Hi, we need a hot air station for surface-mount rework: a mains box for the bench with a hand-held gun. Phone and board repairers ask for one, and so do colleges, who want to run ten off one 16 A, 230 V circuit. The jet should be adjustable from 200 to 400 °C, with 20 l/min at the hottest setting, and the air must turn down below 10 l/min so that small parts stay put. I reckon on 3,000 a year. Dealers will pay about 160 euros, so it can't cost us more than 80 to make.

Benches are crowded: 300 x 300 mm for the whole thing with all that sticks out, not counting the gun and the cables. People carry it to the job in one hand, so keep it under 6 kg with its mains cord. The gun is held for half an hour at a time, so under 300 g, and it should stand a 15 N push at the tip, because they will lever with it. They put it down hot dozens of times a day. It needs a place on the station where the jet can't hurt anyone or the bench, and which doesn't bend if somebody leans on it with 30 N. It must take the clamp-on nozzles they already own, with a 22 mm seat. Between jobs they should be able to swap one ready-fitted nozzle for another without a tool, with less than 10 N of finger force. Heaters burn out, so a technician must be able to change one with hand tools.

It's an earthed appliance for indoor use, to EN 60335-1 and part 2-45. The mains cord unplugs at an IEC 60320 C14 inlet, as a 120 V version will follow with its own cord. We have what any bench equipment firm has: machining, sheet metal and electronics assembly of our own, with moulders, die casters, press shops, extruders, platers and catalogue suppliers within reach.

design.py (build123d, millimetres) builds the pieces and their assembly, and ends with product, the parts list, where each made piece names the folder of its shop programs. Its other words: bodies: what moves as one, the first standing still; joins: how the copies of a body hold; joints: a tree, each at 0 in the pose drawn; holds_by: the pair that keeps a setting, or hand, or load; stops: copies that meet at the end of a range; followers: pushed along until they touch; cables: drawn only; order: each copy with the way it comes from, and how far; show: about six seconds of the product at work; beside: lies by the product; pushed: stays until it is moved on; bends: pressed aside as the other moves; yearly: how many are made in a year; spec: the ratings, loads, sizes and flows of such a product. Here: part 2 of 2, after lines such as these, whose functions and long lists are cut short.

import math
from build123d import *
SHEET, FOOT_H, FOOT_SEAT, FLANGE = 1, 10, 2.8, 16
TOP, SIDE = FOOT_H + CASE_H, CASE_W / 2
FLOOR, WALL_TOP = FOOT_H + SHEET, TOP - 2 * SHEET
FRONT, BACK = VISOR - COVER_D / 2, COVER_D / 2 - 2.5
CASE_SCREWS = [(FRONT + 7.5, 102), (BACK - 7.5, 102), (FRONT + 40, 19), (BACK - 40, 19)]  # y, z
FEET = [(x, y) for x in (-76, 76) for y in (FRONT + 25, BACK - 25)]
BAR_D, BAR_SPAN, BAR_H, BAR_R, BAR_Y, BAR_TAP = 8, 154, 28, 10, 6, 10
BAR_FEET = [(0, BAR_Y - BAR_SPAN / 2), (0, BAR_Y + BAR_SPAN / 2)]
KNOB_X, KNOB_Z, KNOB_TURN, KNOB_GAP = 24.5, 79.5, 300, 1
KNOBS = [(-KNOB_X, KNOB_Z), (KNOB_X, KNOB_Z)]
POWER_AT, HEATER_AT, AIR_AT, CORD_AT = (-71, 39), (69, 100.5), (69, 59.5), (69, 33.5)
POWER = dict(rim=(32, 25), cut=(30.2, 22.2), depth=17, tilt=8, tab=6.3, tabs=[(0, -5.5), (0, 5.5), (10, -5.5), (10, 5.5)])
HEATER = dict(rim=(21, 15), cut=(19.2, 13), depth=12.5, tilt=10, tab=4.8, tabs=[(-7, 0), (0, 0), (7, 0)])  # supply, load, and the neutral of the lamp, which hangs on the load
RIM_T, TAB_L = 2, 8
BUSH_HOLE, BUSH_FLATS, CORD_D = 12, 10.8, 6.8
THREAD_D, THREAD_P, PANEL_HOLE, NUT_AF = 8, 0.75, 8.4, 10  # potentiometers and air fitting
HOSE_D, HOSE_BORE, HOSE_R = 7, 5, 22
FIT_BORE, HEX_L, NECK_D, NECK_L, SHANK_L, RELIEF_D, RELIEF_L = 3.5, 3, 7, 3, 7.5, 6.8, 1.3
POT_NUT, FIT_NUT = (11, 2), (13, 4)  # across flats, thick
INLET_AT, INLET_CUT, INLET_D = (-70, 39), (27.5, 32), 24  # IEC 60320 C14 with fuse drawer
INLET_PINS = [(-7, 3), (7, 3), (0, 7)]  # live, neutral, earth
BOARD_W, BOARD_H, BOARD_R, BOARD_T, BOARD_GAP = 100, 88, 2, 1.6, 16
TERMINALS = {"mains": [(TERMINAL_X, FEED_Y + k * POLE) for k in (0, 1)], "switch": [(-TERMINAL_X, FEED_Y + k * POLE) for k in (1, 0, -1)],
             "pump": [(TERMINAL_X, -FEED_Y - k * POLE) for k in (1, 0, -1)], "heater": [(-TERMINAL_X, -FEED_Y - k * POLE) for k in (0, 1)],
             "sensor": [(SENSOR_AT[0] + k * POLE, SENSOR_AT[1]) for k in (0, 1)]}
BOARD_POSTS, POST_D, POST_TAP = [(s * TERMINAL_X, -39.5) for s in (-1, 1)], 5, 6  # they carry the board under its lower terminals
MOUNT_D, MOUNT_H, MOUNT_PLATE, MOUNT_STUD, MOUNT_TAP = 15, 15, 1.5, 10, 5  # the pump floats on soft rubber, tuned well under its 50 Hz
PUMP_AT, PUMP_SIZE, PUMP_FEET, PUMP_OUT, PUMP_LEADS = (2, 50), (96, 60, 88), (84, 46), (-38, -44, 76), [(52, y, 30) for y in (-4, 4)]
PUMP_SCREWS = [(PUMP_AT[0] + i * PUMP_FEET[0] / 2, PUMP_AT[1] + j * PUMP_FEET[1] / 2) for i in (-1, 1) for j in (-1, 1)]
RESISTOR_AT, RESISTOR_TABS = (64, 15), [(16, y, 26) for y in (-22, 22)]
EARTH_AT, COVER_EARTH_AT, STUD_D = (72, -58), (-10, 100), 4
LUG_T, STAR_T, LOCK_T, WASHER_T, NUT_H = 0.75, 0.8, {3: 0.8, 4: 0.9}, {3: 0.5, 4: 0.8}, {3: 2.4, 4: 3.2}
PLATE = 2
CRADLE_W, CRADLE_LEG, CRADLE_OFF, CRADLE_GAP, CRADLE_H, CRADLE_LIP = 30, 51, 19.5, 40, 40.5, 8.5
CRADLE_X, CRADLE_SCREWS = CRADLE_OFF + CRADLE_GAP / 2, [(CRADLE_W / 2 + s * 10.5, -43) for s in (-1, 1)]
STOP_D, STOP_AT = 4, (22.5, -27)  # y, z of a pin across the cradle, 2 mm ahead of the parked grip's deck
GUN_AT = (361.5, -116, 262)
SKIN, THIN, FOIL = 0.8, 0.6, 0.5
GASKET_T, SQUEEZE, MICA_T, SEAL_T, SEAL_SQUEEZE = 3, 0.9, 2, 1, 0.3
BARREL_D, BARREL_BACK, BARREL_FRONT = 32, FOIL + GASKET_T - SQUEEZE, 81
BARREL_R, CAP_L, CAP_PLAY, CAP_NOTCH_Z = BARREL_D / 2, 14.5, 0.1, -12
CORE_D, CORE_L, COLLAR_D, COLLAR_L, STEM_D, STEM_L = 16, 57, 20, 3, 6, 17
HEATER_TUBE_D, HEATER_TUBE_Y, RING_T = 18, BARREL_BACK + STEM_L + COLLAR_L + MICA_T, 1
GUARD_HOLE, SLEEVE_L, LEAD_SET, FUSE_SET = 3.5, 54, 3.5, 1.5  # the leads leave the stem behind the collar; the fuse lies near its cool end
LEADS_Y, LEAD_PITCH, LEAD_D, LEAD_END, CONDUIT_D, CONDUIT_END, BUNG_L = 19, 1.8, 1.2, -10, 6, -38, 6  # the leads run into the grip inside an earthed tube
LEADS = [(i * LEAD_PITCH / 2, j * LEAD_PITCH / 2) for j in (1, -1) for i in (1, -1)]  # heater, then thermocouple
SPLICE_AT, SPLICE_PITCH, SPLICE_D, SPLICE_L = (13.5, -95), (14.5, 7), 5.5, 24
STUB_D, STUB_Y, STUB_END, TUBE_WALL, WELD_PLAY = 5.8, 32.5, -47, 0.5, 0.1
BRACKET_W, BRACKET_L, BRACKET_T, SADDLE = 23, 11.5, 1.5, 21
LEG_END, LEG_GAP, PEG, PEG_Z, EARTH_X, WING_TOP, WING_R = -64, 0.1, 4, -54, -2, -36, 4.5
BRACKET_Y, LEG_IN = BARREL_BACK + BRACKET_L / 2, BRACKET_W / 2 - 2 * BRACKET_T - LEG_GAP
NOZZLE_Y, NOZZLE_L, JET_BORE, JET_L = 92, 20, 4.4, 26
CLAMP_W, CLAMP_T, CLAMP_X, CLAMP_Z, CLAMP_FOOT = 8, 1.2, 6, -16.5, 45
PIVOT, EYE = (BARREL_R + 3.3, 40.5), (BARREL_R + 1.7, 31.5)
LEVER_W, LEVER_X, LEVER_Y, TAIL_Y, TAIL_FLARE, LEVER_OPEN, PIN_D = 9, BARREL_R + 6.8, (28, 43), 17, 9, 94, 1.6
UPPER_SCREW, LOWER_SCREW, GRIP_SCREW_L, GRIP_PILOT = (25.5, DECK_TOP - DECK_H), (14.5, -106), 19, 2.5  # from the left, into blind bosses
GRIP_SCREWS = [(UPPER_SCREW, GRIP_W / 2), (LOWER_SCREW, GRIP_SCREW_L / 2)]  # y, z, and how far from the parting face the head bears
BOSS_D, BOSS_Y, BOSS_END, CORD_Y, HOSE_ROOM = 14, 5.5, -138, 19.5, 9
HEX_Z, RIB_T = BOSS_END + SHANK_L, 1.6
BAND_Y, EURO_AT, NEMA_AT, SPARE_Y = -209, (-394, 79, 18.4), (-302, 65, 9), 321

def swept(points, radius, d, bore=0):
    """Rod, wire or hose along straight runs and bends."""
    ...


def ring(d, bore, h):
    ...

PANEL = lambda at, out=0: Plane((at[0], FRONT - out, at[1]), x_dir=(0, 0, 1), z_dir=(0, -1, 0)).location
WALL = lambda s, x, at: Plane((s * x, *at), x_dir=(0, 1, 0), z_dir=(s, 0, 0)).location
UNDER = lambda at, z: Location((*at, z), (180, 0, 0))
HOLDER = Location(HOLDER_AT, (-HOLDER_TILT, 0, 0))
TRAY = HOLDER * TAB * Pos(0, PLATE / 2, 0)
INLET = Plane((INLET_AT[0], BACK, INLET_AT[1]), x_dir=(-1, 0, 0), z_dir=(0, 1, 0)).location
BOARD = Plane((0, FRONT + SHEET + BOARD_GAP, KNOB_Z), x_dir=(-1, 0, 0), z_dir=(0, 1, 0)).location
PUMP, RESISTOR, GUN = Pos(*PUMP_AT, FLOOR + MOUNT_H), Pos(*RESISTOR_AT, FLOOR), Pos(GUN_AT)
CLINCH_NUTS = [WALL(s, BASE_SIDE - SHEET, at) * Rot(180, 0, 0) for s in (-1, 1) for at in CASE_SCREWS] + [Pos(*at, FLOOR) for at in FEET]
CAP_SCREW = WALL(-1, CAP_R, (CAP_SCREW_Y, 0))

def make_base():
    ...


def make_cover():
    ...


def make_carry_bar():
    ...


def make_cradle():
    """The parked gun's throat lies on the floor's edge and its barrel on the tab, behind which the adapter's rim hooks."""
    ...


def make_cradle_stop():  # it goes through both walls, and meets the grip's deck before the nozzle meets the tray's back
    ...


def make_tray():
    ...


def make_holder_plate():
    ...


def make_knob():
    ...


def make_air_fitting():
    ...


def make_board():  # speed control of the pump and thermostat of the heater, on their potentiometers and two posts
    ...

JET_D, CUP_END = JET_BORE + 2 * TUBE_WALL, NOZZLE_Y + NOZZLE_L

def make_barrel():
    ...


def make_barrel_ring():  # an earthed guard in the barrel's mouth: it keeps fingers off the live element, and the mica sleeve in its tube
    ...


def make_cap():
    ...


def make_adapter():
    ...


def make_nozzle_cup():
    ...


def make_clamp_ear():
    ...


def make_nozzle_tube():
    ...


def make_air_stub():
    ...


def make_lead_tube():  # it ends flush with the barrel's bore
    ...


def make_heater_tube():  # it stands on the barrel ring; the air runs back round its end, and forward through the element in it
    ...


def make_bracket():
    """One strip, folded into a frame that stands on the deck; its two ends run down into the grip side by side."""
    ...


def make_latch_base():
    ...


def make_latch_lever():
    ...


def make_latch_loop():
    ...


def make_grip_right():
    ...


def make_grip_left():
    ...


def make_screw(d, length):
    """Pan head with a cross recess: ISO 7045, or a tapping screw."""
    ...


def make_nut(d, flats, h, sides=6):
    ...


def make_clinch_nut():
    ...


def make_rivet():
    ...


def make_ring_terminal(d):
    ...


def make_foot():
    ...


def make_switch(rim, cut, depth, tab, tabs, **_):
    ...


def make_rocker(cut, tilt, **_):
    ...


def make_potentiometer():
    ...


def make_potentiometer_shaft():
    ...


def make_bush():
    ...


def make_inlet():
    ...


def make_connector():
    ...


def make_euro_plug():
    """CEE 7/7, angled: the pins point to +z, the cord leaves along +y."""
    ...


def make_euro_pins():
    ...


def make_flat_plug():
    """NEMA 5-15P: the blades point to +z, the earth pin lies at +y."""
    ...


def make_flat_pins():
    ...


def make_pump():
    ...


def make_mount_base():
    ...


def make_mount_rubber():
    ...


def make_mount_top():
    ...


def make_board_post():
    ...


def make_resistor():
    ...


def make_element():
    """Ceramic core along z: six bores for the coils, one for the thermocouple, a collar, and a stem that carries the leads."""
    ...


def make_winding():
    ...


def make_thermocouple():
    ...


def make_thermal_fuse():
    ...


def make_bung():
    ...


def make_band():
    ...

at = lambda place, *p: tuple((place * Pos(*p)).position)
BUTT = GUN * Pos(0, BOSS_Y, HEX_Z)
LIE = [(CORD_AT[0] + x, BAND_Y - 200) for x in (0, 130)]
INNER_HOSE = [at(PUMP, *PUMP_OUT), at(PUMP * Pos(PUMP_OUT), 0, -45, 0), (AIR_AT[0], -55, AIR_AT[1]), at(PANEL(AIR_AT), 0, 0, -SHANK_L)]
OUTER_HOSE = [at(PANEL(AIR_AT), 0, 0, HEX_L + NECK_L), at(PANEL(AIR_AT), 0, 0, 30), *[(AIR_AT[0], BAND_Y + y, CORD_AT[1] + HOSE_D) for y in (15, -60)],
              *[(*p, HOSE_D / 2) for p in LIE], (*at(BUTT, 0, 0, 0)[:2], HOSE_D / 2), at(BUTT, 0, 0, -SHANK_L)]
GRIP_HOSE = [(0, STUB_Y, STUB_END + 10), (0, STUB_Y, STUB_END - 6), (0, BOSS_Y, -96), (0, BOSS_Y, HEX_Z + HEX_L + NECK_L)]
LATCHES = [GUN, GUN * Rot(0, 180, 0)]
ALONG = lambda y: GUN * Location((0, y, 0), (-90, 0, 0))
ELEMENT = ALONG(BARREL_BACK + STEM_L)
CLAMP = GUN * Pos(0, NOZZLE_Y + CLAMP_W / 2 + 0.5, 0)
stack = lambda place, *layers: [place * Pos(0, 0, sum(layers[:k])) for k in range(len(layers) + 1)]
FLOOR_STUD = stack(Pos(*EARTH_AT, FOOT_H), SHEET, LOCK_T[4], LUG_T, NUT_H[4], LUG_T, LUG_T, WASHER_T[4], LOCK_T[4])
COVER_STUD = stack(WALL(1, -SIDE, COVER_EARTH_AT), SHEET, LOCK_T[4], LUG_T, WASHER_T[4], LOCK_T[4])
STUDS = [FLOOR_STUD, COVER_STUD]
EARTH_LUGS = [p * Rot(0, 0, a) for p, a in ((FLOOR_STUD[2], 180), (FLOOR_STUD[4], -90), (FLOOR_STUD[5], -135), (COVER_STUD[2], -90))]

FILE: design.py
GUN_EARTH = stack(GUN * UNDER((EARTH_X, BRACKET_Y), LEG_END), LUG_T, WASHER_T[3])
GUN_NUT = stack(GUN * Pos(EARTH_X, BRACKET_Y, LEG_END + BRACKET_T), LOCK_T[3])
EURO, FLAT = Location(EURO_AT, (0, 90, 0)), Location(NEMA_AT, (90, 0, 0))

CONNECTORS = [INLET * Pos(0, 5, -13.5), Location((NEMA_AT[0], SPARE_Y, NEMA_AT[2]), (90, 0, 0))]
ROCKERS = [PANEL(p) * Pos(0, 0, RIM_T / 2) * Rot(0, -s["tilt"], 0) for p, s in ((POWER_AT, POWER), (HEATER_AT, HEATER))]
MOUNTS, POSTS = [Pos(*p, FLOOR) for p in PUMP_SCREWS], [BOARD * Pos(p) for p in BOARD_POSTS]
SPLICES = [GUN * Pos(0, *SPLICE_AT) * Pos(x / LEAD_PITCH * SPLICE_PITCH[0], y / LEAD_PITCH * SPLICE_PITCH[1]) for x, y in LEADS]
LOWEST = Rot(0, 0, KNOB_TURN / 2)

if __name__ == "__main__":
    m4x6, m4x10, lock, nut4, clinch = make_screw(4, 6), make_screw(4, 10), ring(7.6, 4.1, LOCK_T[4]), make_nut(4, 7, NUT_H[4]), make_clinch_nut()
    m3x8, lock3, nut3, star = make_screw(3, 8), ring(6.2, 3.1, LOCK_T[3]), make_nut(3, 5.5, NUT_H[3]), ring(15, 8.4, STAR_T)
    panel_nut, foot, pot, shaft, knob, fitting = make_nut(THREAD_D, *POT_NUT), make_foot(), make_potentiometer(), make_potentiometer_shaft(), make_knob(), make_air_fitting()
    latch_base, lever, loop, rivet, ear = make_latch_base(), make_latch_lever(), make_latch_loop(), make_rivet(), make_clamp_ear()
    lug, connector, grip_screw = make_ring_terminal(4), make_connector(), make_screw(2.9, GRIP_SCREW_L)
    assembly = Compound(children=[
        Location() * make_base(),  # Base-1
        *[place * clinch for place in CLINCH_NUTS],  # Clinch nut
        Location() * make_cover(),  # Cover-1
        *[WALL(s, SIDE, p) * m4x6 for s in (-1, 1) for p in CASE_SCREWS],  # Cover screw
        Pos(0, BAR_Y, TOP) * make_carry_bar(),  # Carry bar-1
        *[UNDER(p, TOP - SHEET) * lock for p in BAR_FEET],  # Bar washer
        *[UNDER(p, TOP - SHEET - LOCK_T[4]) * m4x10 for p in BAR_FEET],  # Bar screw
        HOLDER * make_cradle(),  # Cradle-1
        HOLDER * WALL(1, CRADLE_OFF - PLATE, STOP_AT) * make_cradle_stop(),  # Cradle stop-1
        TRAY * make_tray(),  # Tray-1
        HOLDER * WALL(1, -SHEET, (0, 0)) * make_holder_plate(),  # Holder plate-1
        *[HOLDER * WALL(1, PLATE, p) * lock3 for p in CRADLE_SCREWS],  # Cradle washer
        *[HOLDER * WALL(1, PLATE + LOCK_T[3], p) * m3x8 for p in CRADLE_SCREWS],  # Cradle screw
        *[Pos(*p, FOOT_H) * foot for p in FEET],  # Foot
        *[UNDER(p, FOOT_H - FOOT_SEAT) * m4x6 for p in FEET],  # Foot screw
        PANEL(POWER_AT) * make_switch(**POWER),  # Power switch-1
        ROCKERS[0] * make_rocker(**POWER),  # Power rocker-1
        PANEL(HEATER_AT) * make_switch(**HEATER),  # Heater switch-1
        ROCKERS[1] * make_rocker(**HEATER),  # Heater rocker-1
        BOARD * make_board(),  # Board-1
        *[place * make_board_post() for place in POSTS],  # Board post
        *[place * Pos(0, 0, BOARD_T) * make_screw(3, 6) for place in POSTS],  # Board screw
        *[PANEL(p, -SHEET) * pot for p in KNOBS],  # Potentiometer
        *[PANEL(p, -SHEET) * LOWEST * shaft for p in KNOBS],  # Potentiometer shaft
        *[place * star for place in (*map(PANEL, KNOBS), PANEL(AIR_AT, -SHEET - STAR_T))],  # Panel washer
        *[PANEL(p, STAR_T) * panel_nut for p in KNOBS],  # Panel nut
        PANEL(AIR_AT, -SHEET - STAR_T - FIT_NUT[1]) * make_nut(THREAD_D, *FIT_NUT),  # Fitting nut-1
        *[PANEL(p, KNOB_GAP) * LOWEST * knob for p in KNOBS],  # Knob
        *[place * fitting for place in (PANEL(AIR_AT), BUTT)],  # Air fitting
        PANEL(CORD_AT) * make_bush(),  # Cord bush-1
        INLET * make_inlet(),  # Mains inlet-1
        PUMP * make_pump(),  # Pump-1
        *[place * make_mount_base() for place in MOUNTS],  # Mount base
        *[place * make_mount_rubber() for place in MOUNTS],  # Mount rubber
        *[place * make_mount_top() for place in MOUNTS],  # Mount top
        *[UNDER(p, FOOT_H) * lock for p in PUMP_SCREWS],  # Pump washer
        *[UNDER(p, FOOT_H - LOCK_T[4]) * m4x6 for p in PUMP_SCREWS],  # Pump screw
        RESISTOR * make_resistor(),  # Load resistor-1
        UNDER(RESISTOR_AT, FOOT_H) * make_screw(4, 8),  # Resistor screw-1
        RESISTOR * Pos(0, 0, SKIN) * lock,  # Resistor washer-1
        RESISTOR * Pos(0, 0, SKIN + LOCK_T[4]) * nut4,  # Resistor nut-1
        FLOOR_STUD[0] * ring(STUD_D, 0, 15),  # Earth stud-1
        COVER_STUD[0] * ring(STUD_D, 0, 10),  # Cover stud-1
        *[places[k] * ring(8, 4.3, LOCK_T[4]) for places in STUDS for k in (1, -2)],  # Earth lock washer
        *[place * nut4 for place in (FLOOR_STUD[3], FLOOR_STUD[-1], COVER_STUD[-1])],  # Earth nut
        *[place * lug for place in EARTH_LUGS],  # Earth lug
        *[places[-3] * ring(9, 4.3, WASHER_T[4]) for places in STUDS],  # Earth washer
        Location() * swept(INNER_HOSE, HOSE_R, HOSE_D, HOSE_BORE),  # Inner hose-1
        Location() * swept(OUTER_HOSE, HOSE_R, HOSE_D, HOSE_BORE),  # Outer hose-1
        PANEL((CORD_AT[0], CORD_AT[1] + HOSE_D / 2), FRONT - BAND_Y) * make_band(),  # Band-1
        GUN * make_grip_right(),  # Grip right-1
        GUN * make_grip_left(),  # Grip left-1
        *[GUN * WALL(-1, seat, p) * grip_screw for p, seat in GRIP_SCREWS],  # Grip screw
        GUN * swept(GRIP_HOSE, 12, HOSE_D, HOSE_BORE),  # Grip hose-1
        GUN * make_barrel(),  # Barrel-1
        GUN * make_bracket(),  # Bracket-1
        GUN * Pos(0, LEADS_Y, CONDUIT_END) * make_lead_tube(),  # Lead tube-1
        GUN * Pos(0, LEADS_Y, CONDUIT_END) * make_bung(),  # Lead seal-1
        *[place * ring(SPLICE_D, 1.8, SPLICE_L) for place in SPLICES],  # Lead connector
        GUN * Pos(0, STUB_Y, STUB_END) * make_air_stub(),  # Air stub-1
        ALONG(BARREL_FRONT - RING_T) * make_barrel_ring(),  # Barrel ring-1
        ALONG(HEATER_TUBE_Y) * make_heater_tube(),  # Heater tube-1
        ALONG(HEATER_TUBE_Y) * ring(CORE_D + 0.7, CORE_D + 0.1, SLEEVE_L),  # Mica sleeve-1
        ALONG(HEATER_TUBE_Y - MICA_T) * ring(COLLAR_D, CORE_D + 0.2, MICA_T),  # Ring gasket-1
        ELEMENT * make_element(),  # Heating element-1
        ELEMENT * make_winding(),  # Heating coil-1
        ELEMENT * make_thermocouple(),  # Thermocouple-1
        ELEMENT * Pos(0, -STEM_D / 2 - 2, FUSE_SET - STEM_L) * make_thermal_fuse(),  # Thermal fuse-1
        ALONG(FOIL) * ring(BARREL_D, 0, GASKET_T),  # Disc gasket-1
        ALONG(BARREL_FRONT) * ring(BARREL_D - 2, HEATER_TUBE_D + 2, SEAL_T),  # Nose gasket-1
        GUN * make_cap(),  # Cap-1

        GUN * CAP_SCREW * make_screw(2.2, 4.5),  # Cap screw-1
        GUN_EARTH[0] * make_ring_terminal(3),  # Gun lug-1
        GUN_EARTH[1] * ring(7, 3.2, WASHER_T[3]),  # Gun earth washer-1
        GUN_EARTH[2] * m3x8,  # Gun earth screw-1
        GUN_NUT[0] * lock3,  # Gun lock washer-1
        GUN_NUT[1] * nut3,  # Gun earth nut-1
        *[place * latch_base for place in LATCHES],  # Latch base
        *[place * lever for place in LATCHES],  # Latch lever
        *[place * Pos(*PIVOT, LEVER_W / 2) * rivet for place in LATCHES],  # Latch rivet
        *[place * loop for place in LATCHES],  # Latch loop
        GUN * make_adapter(),  # Adapter-1
        GUN * make_nozzle_cup(),  # Nozzle cup-1
        ALONG(CUP_END - SKIN) * make_nozzle_tube(),  # Nozzle tube-1
        *[CLAMP * Rot(0, 0, a) * ear for a in (0, 180)],  # Clamp ear

        CLAMP * WALL(1, CLAMP_X + CLAMP_T / 2, (0, CLAMP_Z)) * make_screw(3, 16),  # Clamp screw-1
        CLAMP * WALL(-1, CLAMP_X + CLAMP_T / 2, (0, CLAMP_Z)) * make_nut(3, 5.5, 1.8, 4),  # Clamp nut-1
        *[place * connector for place in CONNECTORS],  # Cord connector
        EURO * make_euro_plug(),  # Euro plug-1
        EURO * make_euro_pins(),  # Euro plug pins-1
        FLAT * make_flat_plug(),  # Flat plug-1
        FLAT * make_flat_pins(),  # Flat plug pins-1
    ])

X, Y, Z, NX, NY, NZ = (1, 0, 0), (0, 1, 0), (0, 0, 1), (-1, 0, 0), (0, -1, 0), (0, 0, -1)
BROWN, BLUE, GREEN, SENSOR_CORES = "brown plastic", "blue plastic", "#8db820 plastic", ("red plastic", "white plastic")
copies = lambda name, *numbers: [f"{name}-{k}" for k in numbers]
put = lambda way, travel, *names: {"put": list(names), "from": way, "travel": travel}
laid = lambda how, *names: {"put": list(names), "in_place": how}
made = lambda material, finish, *names, **more: {n: {"folder": n.lower().replace(" ", "_"), "material": material, "finish": finish, **more} for n in names}
bought = lambda what, *names, **more: {n: {"bought": what, **more} for n in names}
unit = lambda what, name, material, finish, grams, **more: bought(what, name, material=material, finish=finish, grams=grams, **more)
thread = lambda male, d, pitch, a, b: {"male": male, "d": d, "pitch": pitch, "from": a, "to": b}
wire = lambda finish, *stops, d=1.8: {"d": d, "finish": finish, "through": [["frame", p, way] for p, way in stops]}
tab = lambda place, switch, k: at(PANEL(place), *switch["tabs"][k], -switch["depth"] - TAB_L)
pin = lambda k: at(INLET, *INLET_PINS[k], -INLET_D - TAB_L)
pole = lambda name, k, out=0, up=0: at(BOARD * Pos(TERMINALS[name][k]), math.copysign(2 + out, TERMINALS[name][k][0]), 0, BOARD_T + 4 + up)
sensor = lambda k, out=0: at(BOARD * Pos(TERMINALS["sensor"][k]), 0, -2 - out, BOARD_T + 4)
CORD_IN, CORD_TOP = at(PANEL(CORD_AT), 0, 0, -18), at(GUN, 0, CORD_Y, HEX_Z + 12)
POWER_SWITCH, HEATER_SWITCH = "lit mains rocker switch with high rocker, 2-pole, 16 A, 230 V", "small lit mains rocker switch with high rocker, 1-pole, 6 A, 230 V"
POT, EURO_PLUG, FLAT_PLUG = "rotary potentiometer 24 mm, 10k linear, 500 V, insulating split splined shaft 15, M8, board pins", "angled European mains plug CEE 7/7, cord 3 x 0.75 mm2", "NEMA mains plug 5-15P, cord SVT 18/3"
HEATING = "ceramic hot air heating element 16 x 57, 230 V 240 W, with type K thermocouple and thermal fuse 240 C"
MOUNT = "rubber buffer mount 15 x 15 M4, 40 Shore A, stud 10 mm and tapped hole"

product = {
    "name": "Hot air SMD rework station",
    "yearly": 3000,
    "pieces": {
        **made("steel DC01", "light grey paint", "Base"),
        **made("steel DC01", "#3d5a80 paint", "Cover"),
        **made("mild steel S235", "#3d5a80 paint", "Holder plate"),
        **made("stainless steel 430", "stainless steel", "Cradle", "Cradle stop", "Tray"),  # bare: the parked gun blows into the tray
        **made("mild steel S235", "chrome", "Carry bar"),
        **made("ABS", "black plastic", "Knob"),
        **made("brass C360", "nickel", "Air fitting", threads=[thread(True, THREAD_D, THREAD_P, (0, 0, -RELIEF_L), (0, 0, -SHANK_L))]),
        **made("FR4", "green plastic", "Board"),
        **made("PA6-GF30 V0", "#303236 plastic", "Grip right", "Grip left"),
        **made("stainless steel 304", "stainless steel", "Barrel", "Barrel ring", "Bracket", "Lead tube", "Air stub", "Heater tube", "Cap", "Latch base", "Latch lever", "Adapter", "Nozzle cup", "Nozzle tube", "Clamp ear"),
        **made("stainless spring steel 301", "stainless steel", "Latch loop", flexible=True),
        **bought("CLINCH M4", "Clinch nut"),
        **bought("ISO7045 M4x6", "Cover screw", "Foot screw"),  # with a locking patch
        **bought("ISO7045 M4x6", "Pump screw"),
        **bought("ISO7045 M4x10", "Bar screw"),
        **bought("ISO7045 M3x6", "Board screw"),  # with a locking patch
        **bought("ISO7045 M4x8", "Resistor screw"),
        **bought("STUD M4x15", "Earth stud"),
        **bought("STUD M4x10", "Cover stud"),
        **bought("ISO7045 M3x8", "Cradle screw", "Gun earth screw"),
        **bought("ISO7045 M3x16", "Clamp screw", finish="stainless steel"),
        **bought("TAPPING 2.9x19", "Grip screw"),
        **bought("TAPPING 2.2x4.5", "Cap screw", finish="stainless steel"),
        **bought("RIVET 1.6x9", "Latch rivet", finish="stainless steel"),  # named by its grip: semi-tubular, rolled over so that the lever stays free
        **bought("ISO4032 M4", "Resistor nut", "Earth nut"),
        **bought("ISO4032 M3", "Gun earth nut"),
        **bought("ISO4035 M8x0.75", "Fitting nut"),
        **bought("ISO7089 M4", "Earth washer"),
        **bought("ISO7089 M3", "Gun earth washer"),
        **bought("spring lock washer M4, DIN 127 B, 4.1 x 7.6 x 0.9", "Bar washer", "Pump washer", "Resistor washer", material="zinc steel", finish="zinc steel", grams=0.2),
        **unit("serrated toothed lock washer M4, DIN 6798 A, 4.3 x 8", "Earth lock washer", "zinc steel", "zinc steel", 0.2),  # each stud's first washer bites on a spot kept free of powder
        **bought("spring lock washer M3, DIN 127 B, 3.1 x 6.2 x 0.8", "Cradle washer", "Gun lock washer", material="stainless steel", finish="stainless steel", grams=0.1),
        **unit("serrated lock washer M8, DIN 6798 J, 8.4 x 15 x 0.8", "Panel washer", "zinc steel", "zinc steel", 0.7),
        **unit("square nut M3, DIN 562", "Clamp nut", "stainless steel", "stainless steel", 0.3, threads=[thread(False, 3, 0.5, (0, 0, 0), (0, 0, 1.8))]),
        **unit("thin panel nut M8x0.75, hexagon 11, 2 thick, brass", "Panel nut", "brass", "nickel", 0.9, threads=[thread(False, THREAD_D, THREAD_P, (0, 0, 0), (0, 0, POT_NUT[1]))]),
        **unit("crimp ring terminal M4, 0.5-1.5 mm2", "Earth lug", "copper, tinned", "tin", 0.6),
        **unit("crimp ring terminal M3, 0.5-1.5 mm2", "Gun lug", "copper, tinned", "tin", 0.4),
        **unit("rubber foot 20 x 10, screw hole M4, 9 kg", "Foot", "rubber", "black rubber", 3.4),
        **unit(POWER_SWITCH, "Power switch", "pa66", "black plastic", 12), **unit(POWER_SWITCH, "Power rocker", "pc", "red plastic", 4),
        **unit(HEATER_SWITCH, "Heater switch", "pa66", "black plastic", 3.2), **unit(HEATER_SWITCH, "Heater rocker", "pc", "red plastic", 1.1),
        **unit(POT, "Potentiometer", "zinc steel", "zinc steel", 20, threads=[thread(True, THREAD_D, THREAD_P, (0, 0, 0.5), (0, 0, 6))]),
        **unit(POT, "Potentiometer shaft", "pa66", "black plastic", 1),
        **unit("snap-in strain relief bush with flange, for cord 6.8", "Cord bush", "pa6", "black plastic", 1.4),
        **unit("IEC appliance inlet C14, 10 A, with fuse T3.15 A, snap-in, 1 mm panel", "Mains inlet", "pa6", "black plastic", 18),
        **unit("electromagnetic diaphragm air pump 230 V 28 W, 40 l/min", "Pump", "aluminium", "aluminium", 2100,
               threads=[thread(False, 4, 0.7, (x - PUMP_AT[0], y - PUMP_AT[1], 0), (x - PUMP_AT[0], y - PUMP_AT[1], 12)) for x, y in PUMP_SCREWS]),
        **unit(MOUNT, "Mount base", "zinc steel", "zinc steel", 2.3, threads=[thread(False, 4, 0.7, (0, 0, 0), (0, 0, MOUNT_TAP))]),
        **unit(MOUNT, "Mount rubber", "rubber, 40 shore a", "black rubber", 2.4),
        **unit(MOUNT, "Mount top", "zinc steel", "zinc steel", 2.9, threads=[thread(True, 4, 0.7, (0, 0, MOUNT_H), (0, 0, MOUNT_H + MOUNT_STUD))]),
        **unit("tapped weld stud M3, 5 x 16, ISO 13918 IT, steel 4.8", "Board post", "steel", "light grey paint", 2.3, threads=[thread(False, 3, 0.5, (0, 0, 0), (0, 0, -POST_TAP))]),
        **unit("silicone wire seal 5.4 x 6, four holes", "Lead seal", "silicone", "white rubber", 0.2),
        **unit("fully insulated crimp bullet connector pair, 0.5-1.5 mm2, 300 V", "Lead connector", "pa66", "white plastic", 1.2),
        **unit("cement resistor 5k 30 W on bracket", "Load resistor", "ceramic", "white ceramic", 55),
        **unit(HEATING, "Heating element", "ceramic", "white ceramic", 24), **unit(HEATING, "Heating coil", "nichrome", "blackened steel", 1.7),
        **unit(HEATING, "Thermocouple", "nickel", "nickel", 0.5), **unit(HEATING, "Thermal fuse", "copper, tinned", "tin", 0.8),
        **unit("mica tube 16.7 x 16.1 x 54, 900 C", "Mica sleeve", "mica", "white ceramic", 2),
        **unit("mica gasket ring 20 x 16.2 x 2, 900 C", "Ring gasket", "mica", "white ceramic", 0.5),  # dense; the felt disc behind the element presses on it, so that all air passes the coils
        **unit("ceramic fibre gasket ring 30 x 20 x 1, 1000 C", "Nose gasket", "ceramic fibre felt", "white ceramic", 0.1),
        **unit("ceramic fibre gasket disc 32 x 3, 1000 C", "Disc gasket", "ceramic fibre felt", "white ceramic", 0.4),
        **unit("silicone hose 7 x 5", "Inner hose", "silicone", "white rubber", 6, tube=HOSE_D),
        **unit("silicone hose 7 x 5", "Outer hose", "silicone", "white rubber", 21, tube=HOSE_D),
        **unit("silicone hose 7 x 5", "Grip hose", "silicone", "white rubber", 2.5, tube=HOSE_D),
        **unit("silicone sleeve 10 x 10", "Band", "silicone", "dark grey rubber", 0.4),
        **unit("IEC C13 connector, moulded on its mains cord", "Cord connector", "pvc", "black plastic", 30),
        **unit(EURO_PLUG, "Euro plug", "pvc", "black plastic", 130), **unit(EURO_PLUG, "Euro plug pins", "brass, nickel plated", "nickel", 7),
        **unit(FLAT_PLUG, "Flat plug", "pvc", "black plastic", 120), **unit(FLAT_PLUG, "Flat plug pins", "brass", "brass", 7),
    },
    "bodies": {"frame": ["Base-1"], "power": ["Power rocker-1"], "heater": ["Heater rocker-1"],
               "air": ["Knob-1", "Potentiometer shaft-1"], "heat": ["Knob-2", "Potentiometer shaft-2"],
               **{f"{part} {k}": [f"Latch {part}-{k}"] for part in ("lever", "loop") for k in (1, 2)}},
    "joins": [*[[n, "Base-1", "snap"] for n in ("Power switch-1", "Heater switch-1", "Cord bush-1", "Mains inlet-1")],  # the bush is first shut round the cord
              *[[n, "Base-1", "press"] for n in (*copies("Clinch nut", *range(1, 13)), "Earth stud-1")], ["Cover stud-1", "Cover-1", "press"],  # self-clinching: the sheet flows into their grooves
              *[[f"Potentiometer-{k}", "Board-1", "solder"] for k in (1, 2)],
              *[[f"Knob-{k}", f"Potentiometer shaft-{k}", "press"] for k in (1, 2)],
              *[[n, "Barrel-1", "weld"] for n in ("Air stub-1", "Lead tube-1", "Barrel ring-1", "Bracket-1", "Latch base-1", "Latch base-2")],  # laser seams at tubes and ring, spot welds elsewhere
              ["Heater tube-1", "Barrel ring-1", "weld"],
              ["Clamp nut-1", "Clamp ear-2", "weld"], ["Cradle stop-1", "Cradle-1", "weld"], ["Tray-1", "Cradle-1", "weld"],  # laser tacks; two spot welds
              ["Lead seal-1", "Lead tube-1", "press"],
              ["Holder plate-1", "Cover-1", "weld"], *[[n, "Base-1", "weld"] for n in copies("Board post", 1, 2)],  # spot and stud welds, before the powder
              *[[n, "Nozzle cup-1", "weld"] for n in ("Nozzle tube-1", "Clamp ear-1", "Clamp ear-2")],
              ["Nozzle cup-1", "Adapter-1", "clamp"],  # the screw draws the two ears, and so the cup's slit band, shut
              ["Cord connector-1", "Mains inlet-1", "press"],  # plugged in, and held by its contacts' springs
              # The hoses are stretched 16% over barbs, and over the stub's plain end
              *[[f"{hose} hose-1", n, "press"] for hose, ends in (("Inner", ("Pump-1", "Air fitting-1")), ("Outer", ("Air fitting-1", "Air fitting-2")), ("Grip", ("Air fitting-2", "Air stub-1"))) for n in ends]],
    "joints": [*[{"name": n, "type": "hinge", "on": "frame", "moves": n, "at": at(p, 0, 0, 0), "axis": NX, "range": [0, 2 * s["tilt"]]} for n, p, s in zip(("power", "heater"), ROCKERS, (POWER, HEATER))],
               *[{"name": n, "type": "hinge", "on": "frame", "moves": n, "at": at(PANEL(p), 0, 0, 0), "axis": Y, "range": [0, KNOB_TURN]} for n, p in zip(("air", "heat"), KNOBS)],
               *[{"name": f"lever {k}", "type": "hinge", "on": "frame", "moves": f"lever {k}", "at": at(p, *PIVOT, 0), "axis": axis, "range": [0, LEVER_OPEN], "holds_by": [f"Latch loop-{k}", "Adapter-1"]}
                 for k, p, axis in zip((1, 2), LATCHES, (Z, NZ))],
               *[{"name": f"loop {k}", "type": "hinge", "on": f"lever {k}", "moves": f"loop {k}", "at": at(p, *EYE, 0), "axis": axis, "range": [-100, 10]} for k, p, axis in zip((1, 2), LATCHES, (Z, NZ))]],
    # The ear stretches the loop by 0.2 as the lever passes centre; once slack, the loop lies on the barrel, and a finger swings it off its ear
    "followers": [{"joint": f"loop {k}", "between": [f"Latch loop-{k}", "Barrel-1"], "pushed": True} for k in (1, 2)],
    "bends": [[f"Latch loop-{k}", "Adapter-1"] for k in (1, 2)],
    "stops": [{"joint": f"lever {k}", "at": angle, "between": [f"Latch lever-{k}", other]} for k in (1, 2) for angle, other in ((0, "Barrel-1"), (LEVER_OPEN, f"Latch base-{k}"))],
    "cables": [
        wire("black plastic", (at(EURO, 0, 48, -25), Y), ((EURO_AT[0] - 25, 190, 14), Y), ((EURO_AT[0] - 20, 350, CORD_D / 2), Y), ((-220, 440, CORD_D / 2), X), (at(CONNECTORS[0], 0, 0, 67), NY), d=CORD_D),
        wire("black plastic", (at(FLAT, 0, 0, -37), Y), (at(CONNECTORS[1], 0, 0, 67), Y), d=CORD_D),
        wire("dark grey rubber", (CORD_IN, NY), ((CORD_AT[0], BAND_Y - 20, CORD_AT[1]), NY), ((LIE[0][0] + 14, LIE[0][1] + 60, CORD_D / 2), NY),
             ((LIE[1][0] - 30, LIE[1][1] + 14, CORD_D / 2), X), (at(GUN, 0, CORD_Y, 35 - GUN_AT[2]), Z), (CORD_TOP, Z), d=CORD_D),
        wire(BROWN, (pin(0), NY), (tab(POWER_AT, POWER, 2), NY)), wire(BLUE, (pin(1), NY), (tab(POWER_AT, POWER, 3), NY)),
        wire(GREEN, (pin(2), NY), ((-60, -20, FLOOR + 8), (1, -1, 0)), (at(EARTH_LUGS[0], 11, 0, 1.65), X)),
        *[wire(c, (tab(POWER_AT, POWER, k), Y), ((-66 - 8 * k, -72, 72), Z), (pole("mains", k, 8), X), (pole("mains", k), X)) for k, c in enumerate((BROWN, BLUE))],
        *[wire(c, (pole("switch", k), X), (pole("switch", k, 6), X), (pole("switch", k, 16, 11 + 3 * k), X), (tab(HEATER_AT, HEATER, (k - 1) % 3), NY)) for k, c in enumerate((BLUE, BROWN, BROWN))],
        *[wire(c, (pole("pump", 2 * k), NX), (pole("pump", 2 * k, 10, 8), Y), ((20, -35 + 4 * k, 35), X), ((62, 20 + 4 * k, 46 + MOUNT_H + 3 * k), Y), (at(PUMP, *PUMP_LEADS[k]), NX)) for k, c in enumerate((BLUE, BROWN))],
        *[wire(BROWN, (pole("pump", k + 1), NX), (pole("pump", k + 1, 12, 8), Y), ((30, -48 + 4 * k, 45), X), (at(RESISTOR, *RESISTOR_TABS[k]), NZ)) for k in (0, 1)],
        *[wire(c, (CORD_IN, Y), ((45, -90 + 3 * k, 24), NX), (sensor(k, 8), Z), (sensor(k), Z), d=LEAD_D) for k, c in enumerate(SENSOR_CORES)],
        *[wire(c, (CORD_IN, Y), ((61 - 3 * k, -86, 42), Z), (pole("heater", k, 6), NX), (pole("heater", k), NX)) for k, c in enumerate((BROWN, BLUE))],
        wire(GREEN, (CORD_IN, Y), (at(EARTH_LUGS[1], 11, 0, 1.65), Y)),
        wire(GREEN, (at(EARTH_LUGS[2], 11, 0, 1.65), (-1, -1, 0)), ((20, -70, 22), NX), ((-78, -30, 16), Y), ((-84, 45, 40), Z), (at(EARTH_LUGS[3], 11, 0, 1.65), Z)),  # long enough to lay the cover aside
        *[wire(c, (CORD_TOP, Z), (at(GUN, 5 * x, CORD_Y + y, -104), Z), (at(splice, 0, 0, 0), Z), (at(splice, 0, 0, SPLICE_L / 2), Z), d=LEAD_D) for (x, y), splice, c in zip(LEADS, SPLICES, (BROWN, BLUE, *SENSOR_CORES))],
        *[wire("white rubber", *[(at(splice, 0, 0, z), Z) for z in (SPLICE_L / 2, SPLICE_L)], (at(GUN, 7 * x, LEADS_Y - 2 + y, LEG_END + 2), Z), *[(at(GUN, x, LEADS_Y + y, z), Z) for z in (CONDUIT_END - 3, SKIN - BARREL_R)],
               (at(ELEMENT, x, -LEAD_END, y - LEAD_SET), Z), d=LEAD_D) for (x, y), splice in zip(LEADS, SPLICES)],
        wire(GREEN, (CORD_TOP, Z), (at(GUN, 8, CORD_Y, -104), Z), (at(GUN, 10, 4.5, -94), Z), (at(GUN, 10, 5, -70), Z), (at(GUN_EARTH[0], 10, 0, 1.65), NX))],
    "order": [
        {"group": "liner", "steps": [{"put": ["Barrel ring-1"]}, put(NY, 10, "Heater tube-1")]},
        {"group": "barrel", "steps": [{"put": ["Barrel-1"]}, put(Y, 60, "@liner"), put(NZ, 20, "Air stub-1"), put(NZ, 20, "Lead tube-1"), put(NZ, 20, "Bracket-1"), put(X, 20, "Latch base-1"), put(NX, 20, "Latch base-2"),
                                      put(X, 20, "Latch lever-1"), put(NX, 20, "Latch lever-2"), put(Z, 20, "Latch rivet-1"), put(NZ, 20, "Latch rivet-2"), put(NY, 85, "Mica sleeve-1"), put(NY, 35, "Ring gasket-1"),
                                      put(NY, 90, "Heating element-1", "Heating coil-1", "Thermocouple-1", "Thermal fuse-1"), put(NY, 10, "Disc gasket-1"), put(NY, 20, "Cap-1"), put(NX, 10, "Cap screw-1"),
                                      *[put(NZ, 15, f"Gun {n}-1") for n in ("lug", "earth washer", "earth screw")], *[put(Z, 8, f"Gun {n}-1") for n in ("lock washer", "earth nut")],
                                      put(NZ, 10, "Lead seal-1"), put(NZ, 15, *copies("Lead connector", 1, 2, 3, 4)), put(NZ, 15, "Grip hose-1"), put(NZ, 20, "Air fitting-2")]},
        {"group": "nozzle", "steps": [{"put": ["Nozzle cup-1"]}, put(Y, 10, "Nozzle tube-1"), put(NZ, 15, "Clamp ear-1", "Clamp ear-2"), put(NX, 10, "Clamp nut-1"), put(X, 15, "Clamp screw-1")]},
        {"group": "gun", "steps": [{"put": ["Grip left-1"]}, put(X, 50, "@barrel"), put(X, 40, "Grip right-1"), put(NX, 30, *copies("Grip screw", 1, 2)),
                                   put(Y, 10, "Nose gasket-1"), put(Y, 20, "Adapter-1"), laid("opened", *copies("Latch loop", 1, 2)), put(Y, 25, "@nozzle")]},
        {"group": "controls", "steps": [{"put": ["Board-1"]}, *[put(NY, 10, f"Potentiometer-{k}", f"Potentiometer shaft-{k}") for k in (1, 2)]]},
        {"group": "holder", "steps": [{"put": ["Cradle-1"]}, put(X, 50, "Cradle stop-1"), put((0, 1, -1), 20, "Tray-1")]},
        {"group": "lid", "steps": [{"put": ["Cover-1"]}, put(NX, 10, "Holder plate-1"), put(NX, 15, "Cover stud-1"), put(Z, 10, "Carry bar-1"), put(NZ, 10, *copies("Bar washer", 1, 2)), put(NZ, 15, *copies("Bar screw", 1, 2)),
                                   put(X, 20, "@holder"), *[put(X, 12, *copies(n, 1, 2)) for n in ("Cradle washer", "Cradle screw")],
                                   *[put(X, 15, "Earth " + n) for n in ("lock washer-3", "lug-4", "washer-2", "lock washer-4", "nut-3")]]},
        {"group": "pump", "steps": [{"put": ["Pump-1"]}, *[put(NZ, 15, *[f"Mount {n}-{k}" for n in ("base", "rubber", "top")]) for k in range(1, 5)]]},
        {"put": ["Base-1"]}, put(Y, 20, *copies("Board post", 1, 2)), put(NZ, 20, "Earth stud-1"), *[put(way, 5, *copies("Clinch nut", *range(k, k + 4))) for k, way in ((1, X), (5, NX), (9, Z))],

        put(NZ, 10, *copies("Foot", 1, 2, 3, 4)), put(NZ, 15, *copies("Foot screw", 1, 2, 3, 4)), put(Y, 40, "Mains inlet-1"),
        put(NY, 35, "Power switch-1", "Power rocker-1"), put(NY, 30, "Heater switch-1", "Heater rocker-1"), put(NY, 15, "Cord bush-1"), put(NY, 25, "Air fitting-1"), put(Y, 25, "Panel washer-3"), put(Y, 25, "Fitting nut-1"),
        put(Y, 30, "@controls"), *[put(NY, 20, *copies(n, 1, 2)) for n in ("Panel washer", "Panel nut", "Knob")], put(Y, 40, *copies("Board screw", 1, 2)),
        *[put(Z, 20, "Earth " + n) for n in ("lock washer-1", "lug-1", "nut-1", "lug-2", "lug-3", "washer-1", "lock washer-2", "nut-2")],
        put(Z, 20, "Load resistor-1"), put(NZ, 15, "Resistor screw-1"), put(Z, 15, "Resistor washer-1"), put(Z, 15, "Resistor nut-1"),
        put(Z, 130, "@pump"), put(NZ, 10, *copies("Pump washer", 1, 2, 3, 4)), put(NZ, 15, *copies("Pump screw", 1, 2, 3, 4)), laid("threaded", "Inner hose-1"),
        put(Z, 135, "@lid"), put(NX, 15, *copies("Cover screw", 1, 2, 3, 4)), put(X, 15, *copies("Cover screw", 5, 6, 7, 8)),
        laid("threaded", "Outer hose-1"), laid("threaded", "Band-1"), put(Z, 30, "@gun"),
        put(Y, 25, "Cord connector-1"), put(Z, 50, "Euro plug-1", "Euro plug pins-1"), put(Z, 50, "Flat plug-1", "Flat plug pins-1"), put(Z, 50, "Cord connector-2")],
    "beside": ["Flat plug-1", "Flat plug pins-1", "Cord connector-2"],  # the cord of the 120 V version, which has its own element and pump
    "show": [{"move": {"power": 2 * POWER["tilt"]}, "seconds": 0.5}, {"move": {"air": 200}, "seconds": 1}, {"move": {"heater": 2 * HEATER["tilt"]}, "seconds": 0.5}, {"light": True, "seconds": 0.5},
             {"move": {"heat": 240}, "seconds": 1.5}, {"move": {"heater": 0, "heat": 0}, "seconds": 1}, {"move": {"lever 1": 90, "lever 2": 90}, "seconds": 1}],

    "spec": {"volts": 230, "watts": 300, "grams": 4900, "hot": {"Heating element-1": 450, "Heating coil-1": 700},
             "loads": [{"on": "Carry bar-1", "newtons": 50, "way": Z}, {"on": "Cradle-1", "newtons": 50, "way": NZ}, {"on": "Tray-1", "newtons": 30, "way": NZ}, {"on": "Nozzle tube-1", "newtons": 15, "way": Z}],
             "flows": [{"of": "air", "bar": 0.2, "in": at(PUMP * Pos(PUMP_OUT), 0, -13, 0), "out": at(GUN, 0, CUP_END + JET_L - 2, 0), "bore": 3}]},
}
